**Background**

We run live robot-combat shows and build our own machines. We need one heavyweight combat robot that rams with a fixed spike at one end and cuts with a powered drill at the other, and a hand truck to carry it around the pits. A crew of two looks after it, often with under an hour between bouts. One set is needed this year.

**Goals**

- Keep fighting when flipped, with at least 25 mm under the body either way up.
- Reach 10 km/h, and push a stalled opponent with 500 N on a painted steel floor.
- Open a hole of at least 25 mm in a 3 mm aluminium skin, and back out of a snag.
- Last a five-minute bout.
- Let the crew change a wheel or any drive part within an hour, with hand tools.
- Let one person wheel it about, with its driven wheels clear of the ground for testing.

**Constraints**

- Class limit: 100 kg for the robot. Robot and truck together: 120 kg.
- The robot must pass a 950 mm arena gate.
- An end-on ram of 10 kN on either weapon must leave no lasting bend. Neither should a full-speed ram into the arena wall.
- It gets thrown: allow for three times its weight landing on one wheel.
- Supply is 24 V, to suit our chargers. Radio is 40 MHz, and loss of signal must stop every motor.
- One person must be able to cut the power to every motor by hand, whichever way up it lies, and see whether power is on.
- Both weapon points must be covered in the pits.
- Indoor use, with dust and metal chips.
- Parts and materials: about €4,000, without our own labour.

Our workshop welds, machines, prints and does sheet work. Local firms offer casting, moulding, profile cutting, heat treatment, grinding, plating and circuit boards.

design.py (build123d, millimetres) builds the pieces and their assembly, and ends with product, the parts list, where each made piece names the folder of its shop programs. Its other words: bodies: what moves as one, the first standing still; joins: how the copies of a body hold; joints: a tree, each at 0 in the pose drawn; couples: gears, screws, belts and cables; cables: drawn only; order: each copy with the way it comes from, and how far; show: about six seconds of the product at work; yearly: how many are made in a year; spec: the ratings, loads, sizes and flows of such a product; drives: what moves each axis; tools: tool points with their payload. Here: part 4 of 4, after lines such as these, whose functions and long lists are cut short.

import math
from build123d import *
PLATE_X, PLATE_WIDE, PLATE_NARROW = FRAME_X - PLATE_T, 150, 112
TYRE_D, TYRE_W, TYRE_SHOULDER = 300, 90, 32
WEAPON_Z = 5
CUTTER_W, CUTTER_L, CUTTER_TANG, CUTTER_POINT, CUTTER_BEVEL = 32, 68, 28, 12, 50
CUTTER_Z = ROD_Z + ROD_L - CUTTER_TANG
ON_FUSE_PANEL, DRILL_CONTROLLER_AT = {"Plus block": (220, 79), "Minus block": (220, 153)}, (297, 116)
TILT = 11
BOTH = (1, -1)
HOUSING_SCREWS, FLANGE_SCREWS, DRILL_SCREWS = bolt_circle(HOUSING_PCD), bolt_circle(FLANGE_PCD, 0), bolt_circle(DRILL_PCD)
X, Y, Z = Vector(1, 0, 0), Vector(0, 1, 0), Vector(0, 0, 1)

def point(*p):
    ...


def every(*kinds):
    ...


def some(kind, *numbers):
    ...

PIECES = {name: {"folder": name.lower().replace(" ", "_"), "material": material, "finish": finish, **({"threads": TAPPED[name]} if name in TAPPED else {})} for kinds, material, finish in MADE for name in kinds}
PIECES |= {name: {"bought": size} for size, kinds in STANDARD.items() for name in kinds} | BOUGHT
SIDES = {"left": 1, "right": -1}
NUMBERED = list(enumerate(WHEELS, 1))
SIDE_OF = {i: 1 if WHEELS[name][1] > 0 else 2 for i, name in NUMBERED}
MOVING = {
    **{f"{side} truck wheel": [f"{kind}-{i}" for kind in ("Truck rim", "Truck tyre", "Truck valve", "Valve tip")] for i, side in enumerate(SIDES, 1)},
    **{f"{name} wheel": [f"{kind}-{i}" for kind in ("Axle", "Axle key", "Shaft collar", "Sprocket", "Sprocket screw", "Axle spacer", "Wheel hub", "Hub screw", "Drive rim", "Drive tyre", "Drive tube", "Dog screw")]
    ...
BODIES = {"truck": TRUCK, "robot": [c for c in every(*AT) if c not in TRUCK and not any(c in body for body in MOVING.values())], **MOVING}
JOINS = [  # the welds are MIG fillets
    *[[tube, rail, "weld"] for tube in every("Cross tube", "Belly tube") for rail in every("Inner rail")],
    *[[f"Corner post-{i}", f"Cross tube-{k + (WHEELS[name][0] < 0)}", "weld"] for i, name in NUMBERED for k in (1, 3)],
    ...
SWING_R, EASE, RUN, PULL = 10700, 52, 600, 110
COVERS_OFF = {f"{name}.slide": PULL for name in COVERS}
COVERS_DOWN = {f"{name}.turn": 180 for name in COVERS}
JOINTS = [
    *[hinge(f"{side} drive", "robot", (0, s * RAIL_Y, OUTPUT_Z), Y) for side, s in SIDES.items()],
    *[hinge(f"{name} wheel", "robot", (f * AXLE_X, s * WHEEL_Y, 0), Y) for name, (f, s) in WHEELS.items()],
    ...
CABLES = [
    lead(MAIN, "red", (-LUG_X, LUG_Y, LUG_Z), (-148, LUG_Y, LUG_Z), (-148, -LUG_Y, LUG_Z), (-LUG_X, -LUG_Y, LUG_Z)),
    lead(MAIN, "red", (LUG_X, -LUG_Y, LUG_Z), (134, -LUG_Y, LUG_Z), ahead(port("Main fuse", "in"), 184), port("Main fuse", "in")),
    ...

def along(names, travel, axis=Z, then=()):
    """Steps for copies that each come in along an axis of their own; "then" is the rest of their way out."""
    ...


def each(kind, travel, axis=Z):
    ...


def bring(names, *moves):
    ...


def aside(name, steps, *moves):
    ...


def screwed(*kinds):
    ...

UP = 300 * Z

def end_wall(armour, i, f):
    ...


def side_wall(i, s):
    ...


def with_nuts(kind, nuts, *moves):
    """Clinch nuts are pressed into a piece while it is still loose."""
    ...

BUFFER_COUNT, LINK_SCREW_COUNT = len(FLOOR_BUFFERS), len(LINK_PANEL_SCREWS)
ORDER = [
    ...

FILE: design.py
    *[bring([screw], -100 * X, -2 * y * Y, UP) for screw, (_, y) in zip(every("Housing screw"), HOUSING_SCREWS)],
    # walls and spike
    *end_wall("Front armour", 1, 1), *end_wall("Rear armour", 2, -1), *screwed(("Plate bolt", 30), ("Plate nut", 20)),
    *side_wall(1, 1), *side_wall(2, -1), *screwed(("Spike", 110), ("Spike bolt", 60), ("Spike nut", 20)),
    # floor and electrics
    *along(every("Buffer")[BUFFER_COUNT:], 130), *along(some("Box screw", 1, 2, 3, 4), 100),
    bring(every("Floor"), -60 * Z), *screwed(("Floor screw", 15), ("Pillar", 230)), *along(every("Buffer")[:BUFFER_COUNT], 230),
    *along(every("Pillar screw") + every("Buffer screw")[:BUFFER_COUNT], 20),
    *with_nuts("Controller shelf", "Shelf nut", 10 * X, 210 * Z), *along(every("Buffer screw")[BUFFER_COUNT:], 210),
    *aside("link panel", [{"put": every("Link panel")}, *[bring([f"Link socket-{i}", f"Link-{i}"], u * 20 * Z) for i, u in enumerate(BOTH, 1)],
                          *along(every("Main fuse", "Charge socket", "Power lamp"), 20), *along(every("Unit screw")[:LINK_SCREW_COUNT], 70)], 230 * Z),
    *screwed(("Panel washer", 130), ("Panel screw", 130), ("Fuse panel", 210), ("Mount screw", 210), ("Radio box", 130), ("Radio washer", 130)), *along(some("Box screw", 5, 6, 7, 8), 130),
    bring(every(*ON_FUSE_PANEL, "Controller"), 210 * Z), *along(every("Unit screw")[LINK_SCREW_COUNT:], 45), *each("Fan filter", 210),
    *screwed(("Radio foam", 60), ("Receiver", 60), ("Receiver pack", 60), ("Mixer board", 60), ("Lead gland", 20)), *along(some("Radio screw", 1, 2, 3, 4), 15),
    *aside("radio lid", [{"put": every("Radio lid")}, *each("Radio switch", 25, -Z), *screwed(("Switch nut", 20), ("Charge jack", 20), ("Jack nut", 20))], 80 * Z), *along(some("Radio screw", 5, 6, 7, 8), 15),
    *screwed(("Grommet", 10), ("Battery tray", 210), ("Tray pad", 210)), *[bring([battery], 210 * Z) for battery in every("Battery")],
    *screwed(("Cable lug", 40), ("Terminal bolt", 15), ("Battery cover", 40), ("Battery strap", 210), ("Battery screw", 25)),
    # deck, trims and lid
    *aside("deck", [{"put": every("Deck")}, *screwed(("Deck nut", 10), ("Aerial bush", 10)), bring(every("Aerial foot", "Aerial whip"), 20 * Z), *screwed(("Aerial washer", 20), ("Aerial nut", 15))], 60 * Z),
    *each("Long trim", 40, -Y), *each("Cross trim", 40, -Y), *each("Corner trim", 40, -Y - Z), *each("Corner cap", 40, -Y - Z),
    *screwed(*[(kind, 20) for kind in ("Edge screw", "Cap screw", "Corner screw", "Armour rivet", "Tube rivet", "Wall rivet", "Cap rivet", "Lid", "Lid screw")]),
    *aside("drill bit", [{"put": every("Drill rod")}, *each("Cutter", 35, X), *each("Cutter pin", 20)], 40 * X), *each("Spindle pin", 35),
    # pit truck and covers
    *aside("truck", [
        {"put": every("Truck pipe")}, *each("Truck rung", 30, -Z), *each("Toe plate", 30), bring(every("Truck bracket"), -30 * Z),
        *each("Truck axle", 500), *each("Truck spacer", 110), *each("Truck pad", 20),
        *[bring(MOVING[f"{side} truck wheel"], s * 100 * Y) for side, s in SIDES.items()], *each("Axle cap", 15), *each("Truck grip", 130, -Z)], 300 * X, -300 * Z),
    {"group": "cover half", "steps": [{"put": ["Drill cover-2"]}, *along(["Cover pad-2"], 10)]},
    *aside("drill cover", [{"put": ["Drill cover-1"]}, *along(["Cover pad-1"], 10), bring(["@cover half"], 20 * Z)], 100 * X),
    *aside("spike guard", [{"put": every("Spike guard")}, *each("Guard ring", 15)], -90 * X),
]


def rolled(distance):
    return {f"{side} drive": 360 * s + math.degrees(distance / (TYRE_D / 2)) for side, s in SIDES.items()}


product = {
    "name": "Combat robot on its pit truck",
    "yearly": 1,
    "pieces": PIECES,
    "bodies": BODIES,
    "joins": JOINS,
    "joints": JOINTS,
    "couples": [{"follows": f"{name} wheel", "drive": f"{name.split()[0]} drive", "between": [f"Sprocket-{i}", f"Motor sprocket-{SIDE_OF[i]}"], "belt": f"Chain-{i}"} for i, name in NUMBERED],
    "drives": [*[{"joint": f"{side} drive", "by": [f"Gearmotor-{i}", f"Gearmotor shaft-{i}"], "rated": 30, "peak": 60, "speed": 1320} for i, side in enumerate(SIDES, 1)],
               {"joint": "drill", "by": ["Drill motor-1", "Drill motor shaft-1"], "rated": 4, "peak": 20, "speed": 5400}],
    "tools": [{"on": "Cutter-1", "at": point(PLATE_X + CUTTER_Z + CUTTER_L, 0, WEAPON_Z), "payload_kg": 0}],
    "cables": CABLES,
    "order": ORDER,
    "show": [
        {"move": COVERS_OFF, "seconds": 0.4},
        {"move": COVERS_DOWN, "seconds": 0.6},
        {"move": {**rolled(0), "drill": 720}, "seconds": 1.4, "steady": True},
        {"move": {"unload.slide": EASE}, "seconds": 0.2},
        {"move": {"unload.turn": TILT}, "seconds": 1.4},
        {"move": {"unload.slide": EASE - RUN, **rolled(RUN), "drill": 2160}, "seconds": 1.3},
        {"move": {"unload.slide": EASE, **rolled(0), "drill": 2880}, "seconds": 1},
    ],
    "spec": {"grams": 107500, "volts": 24},  # an estimate: 95 kg for a robot of the 100 kg class, and 12.5 kg for the truck
}
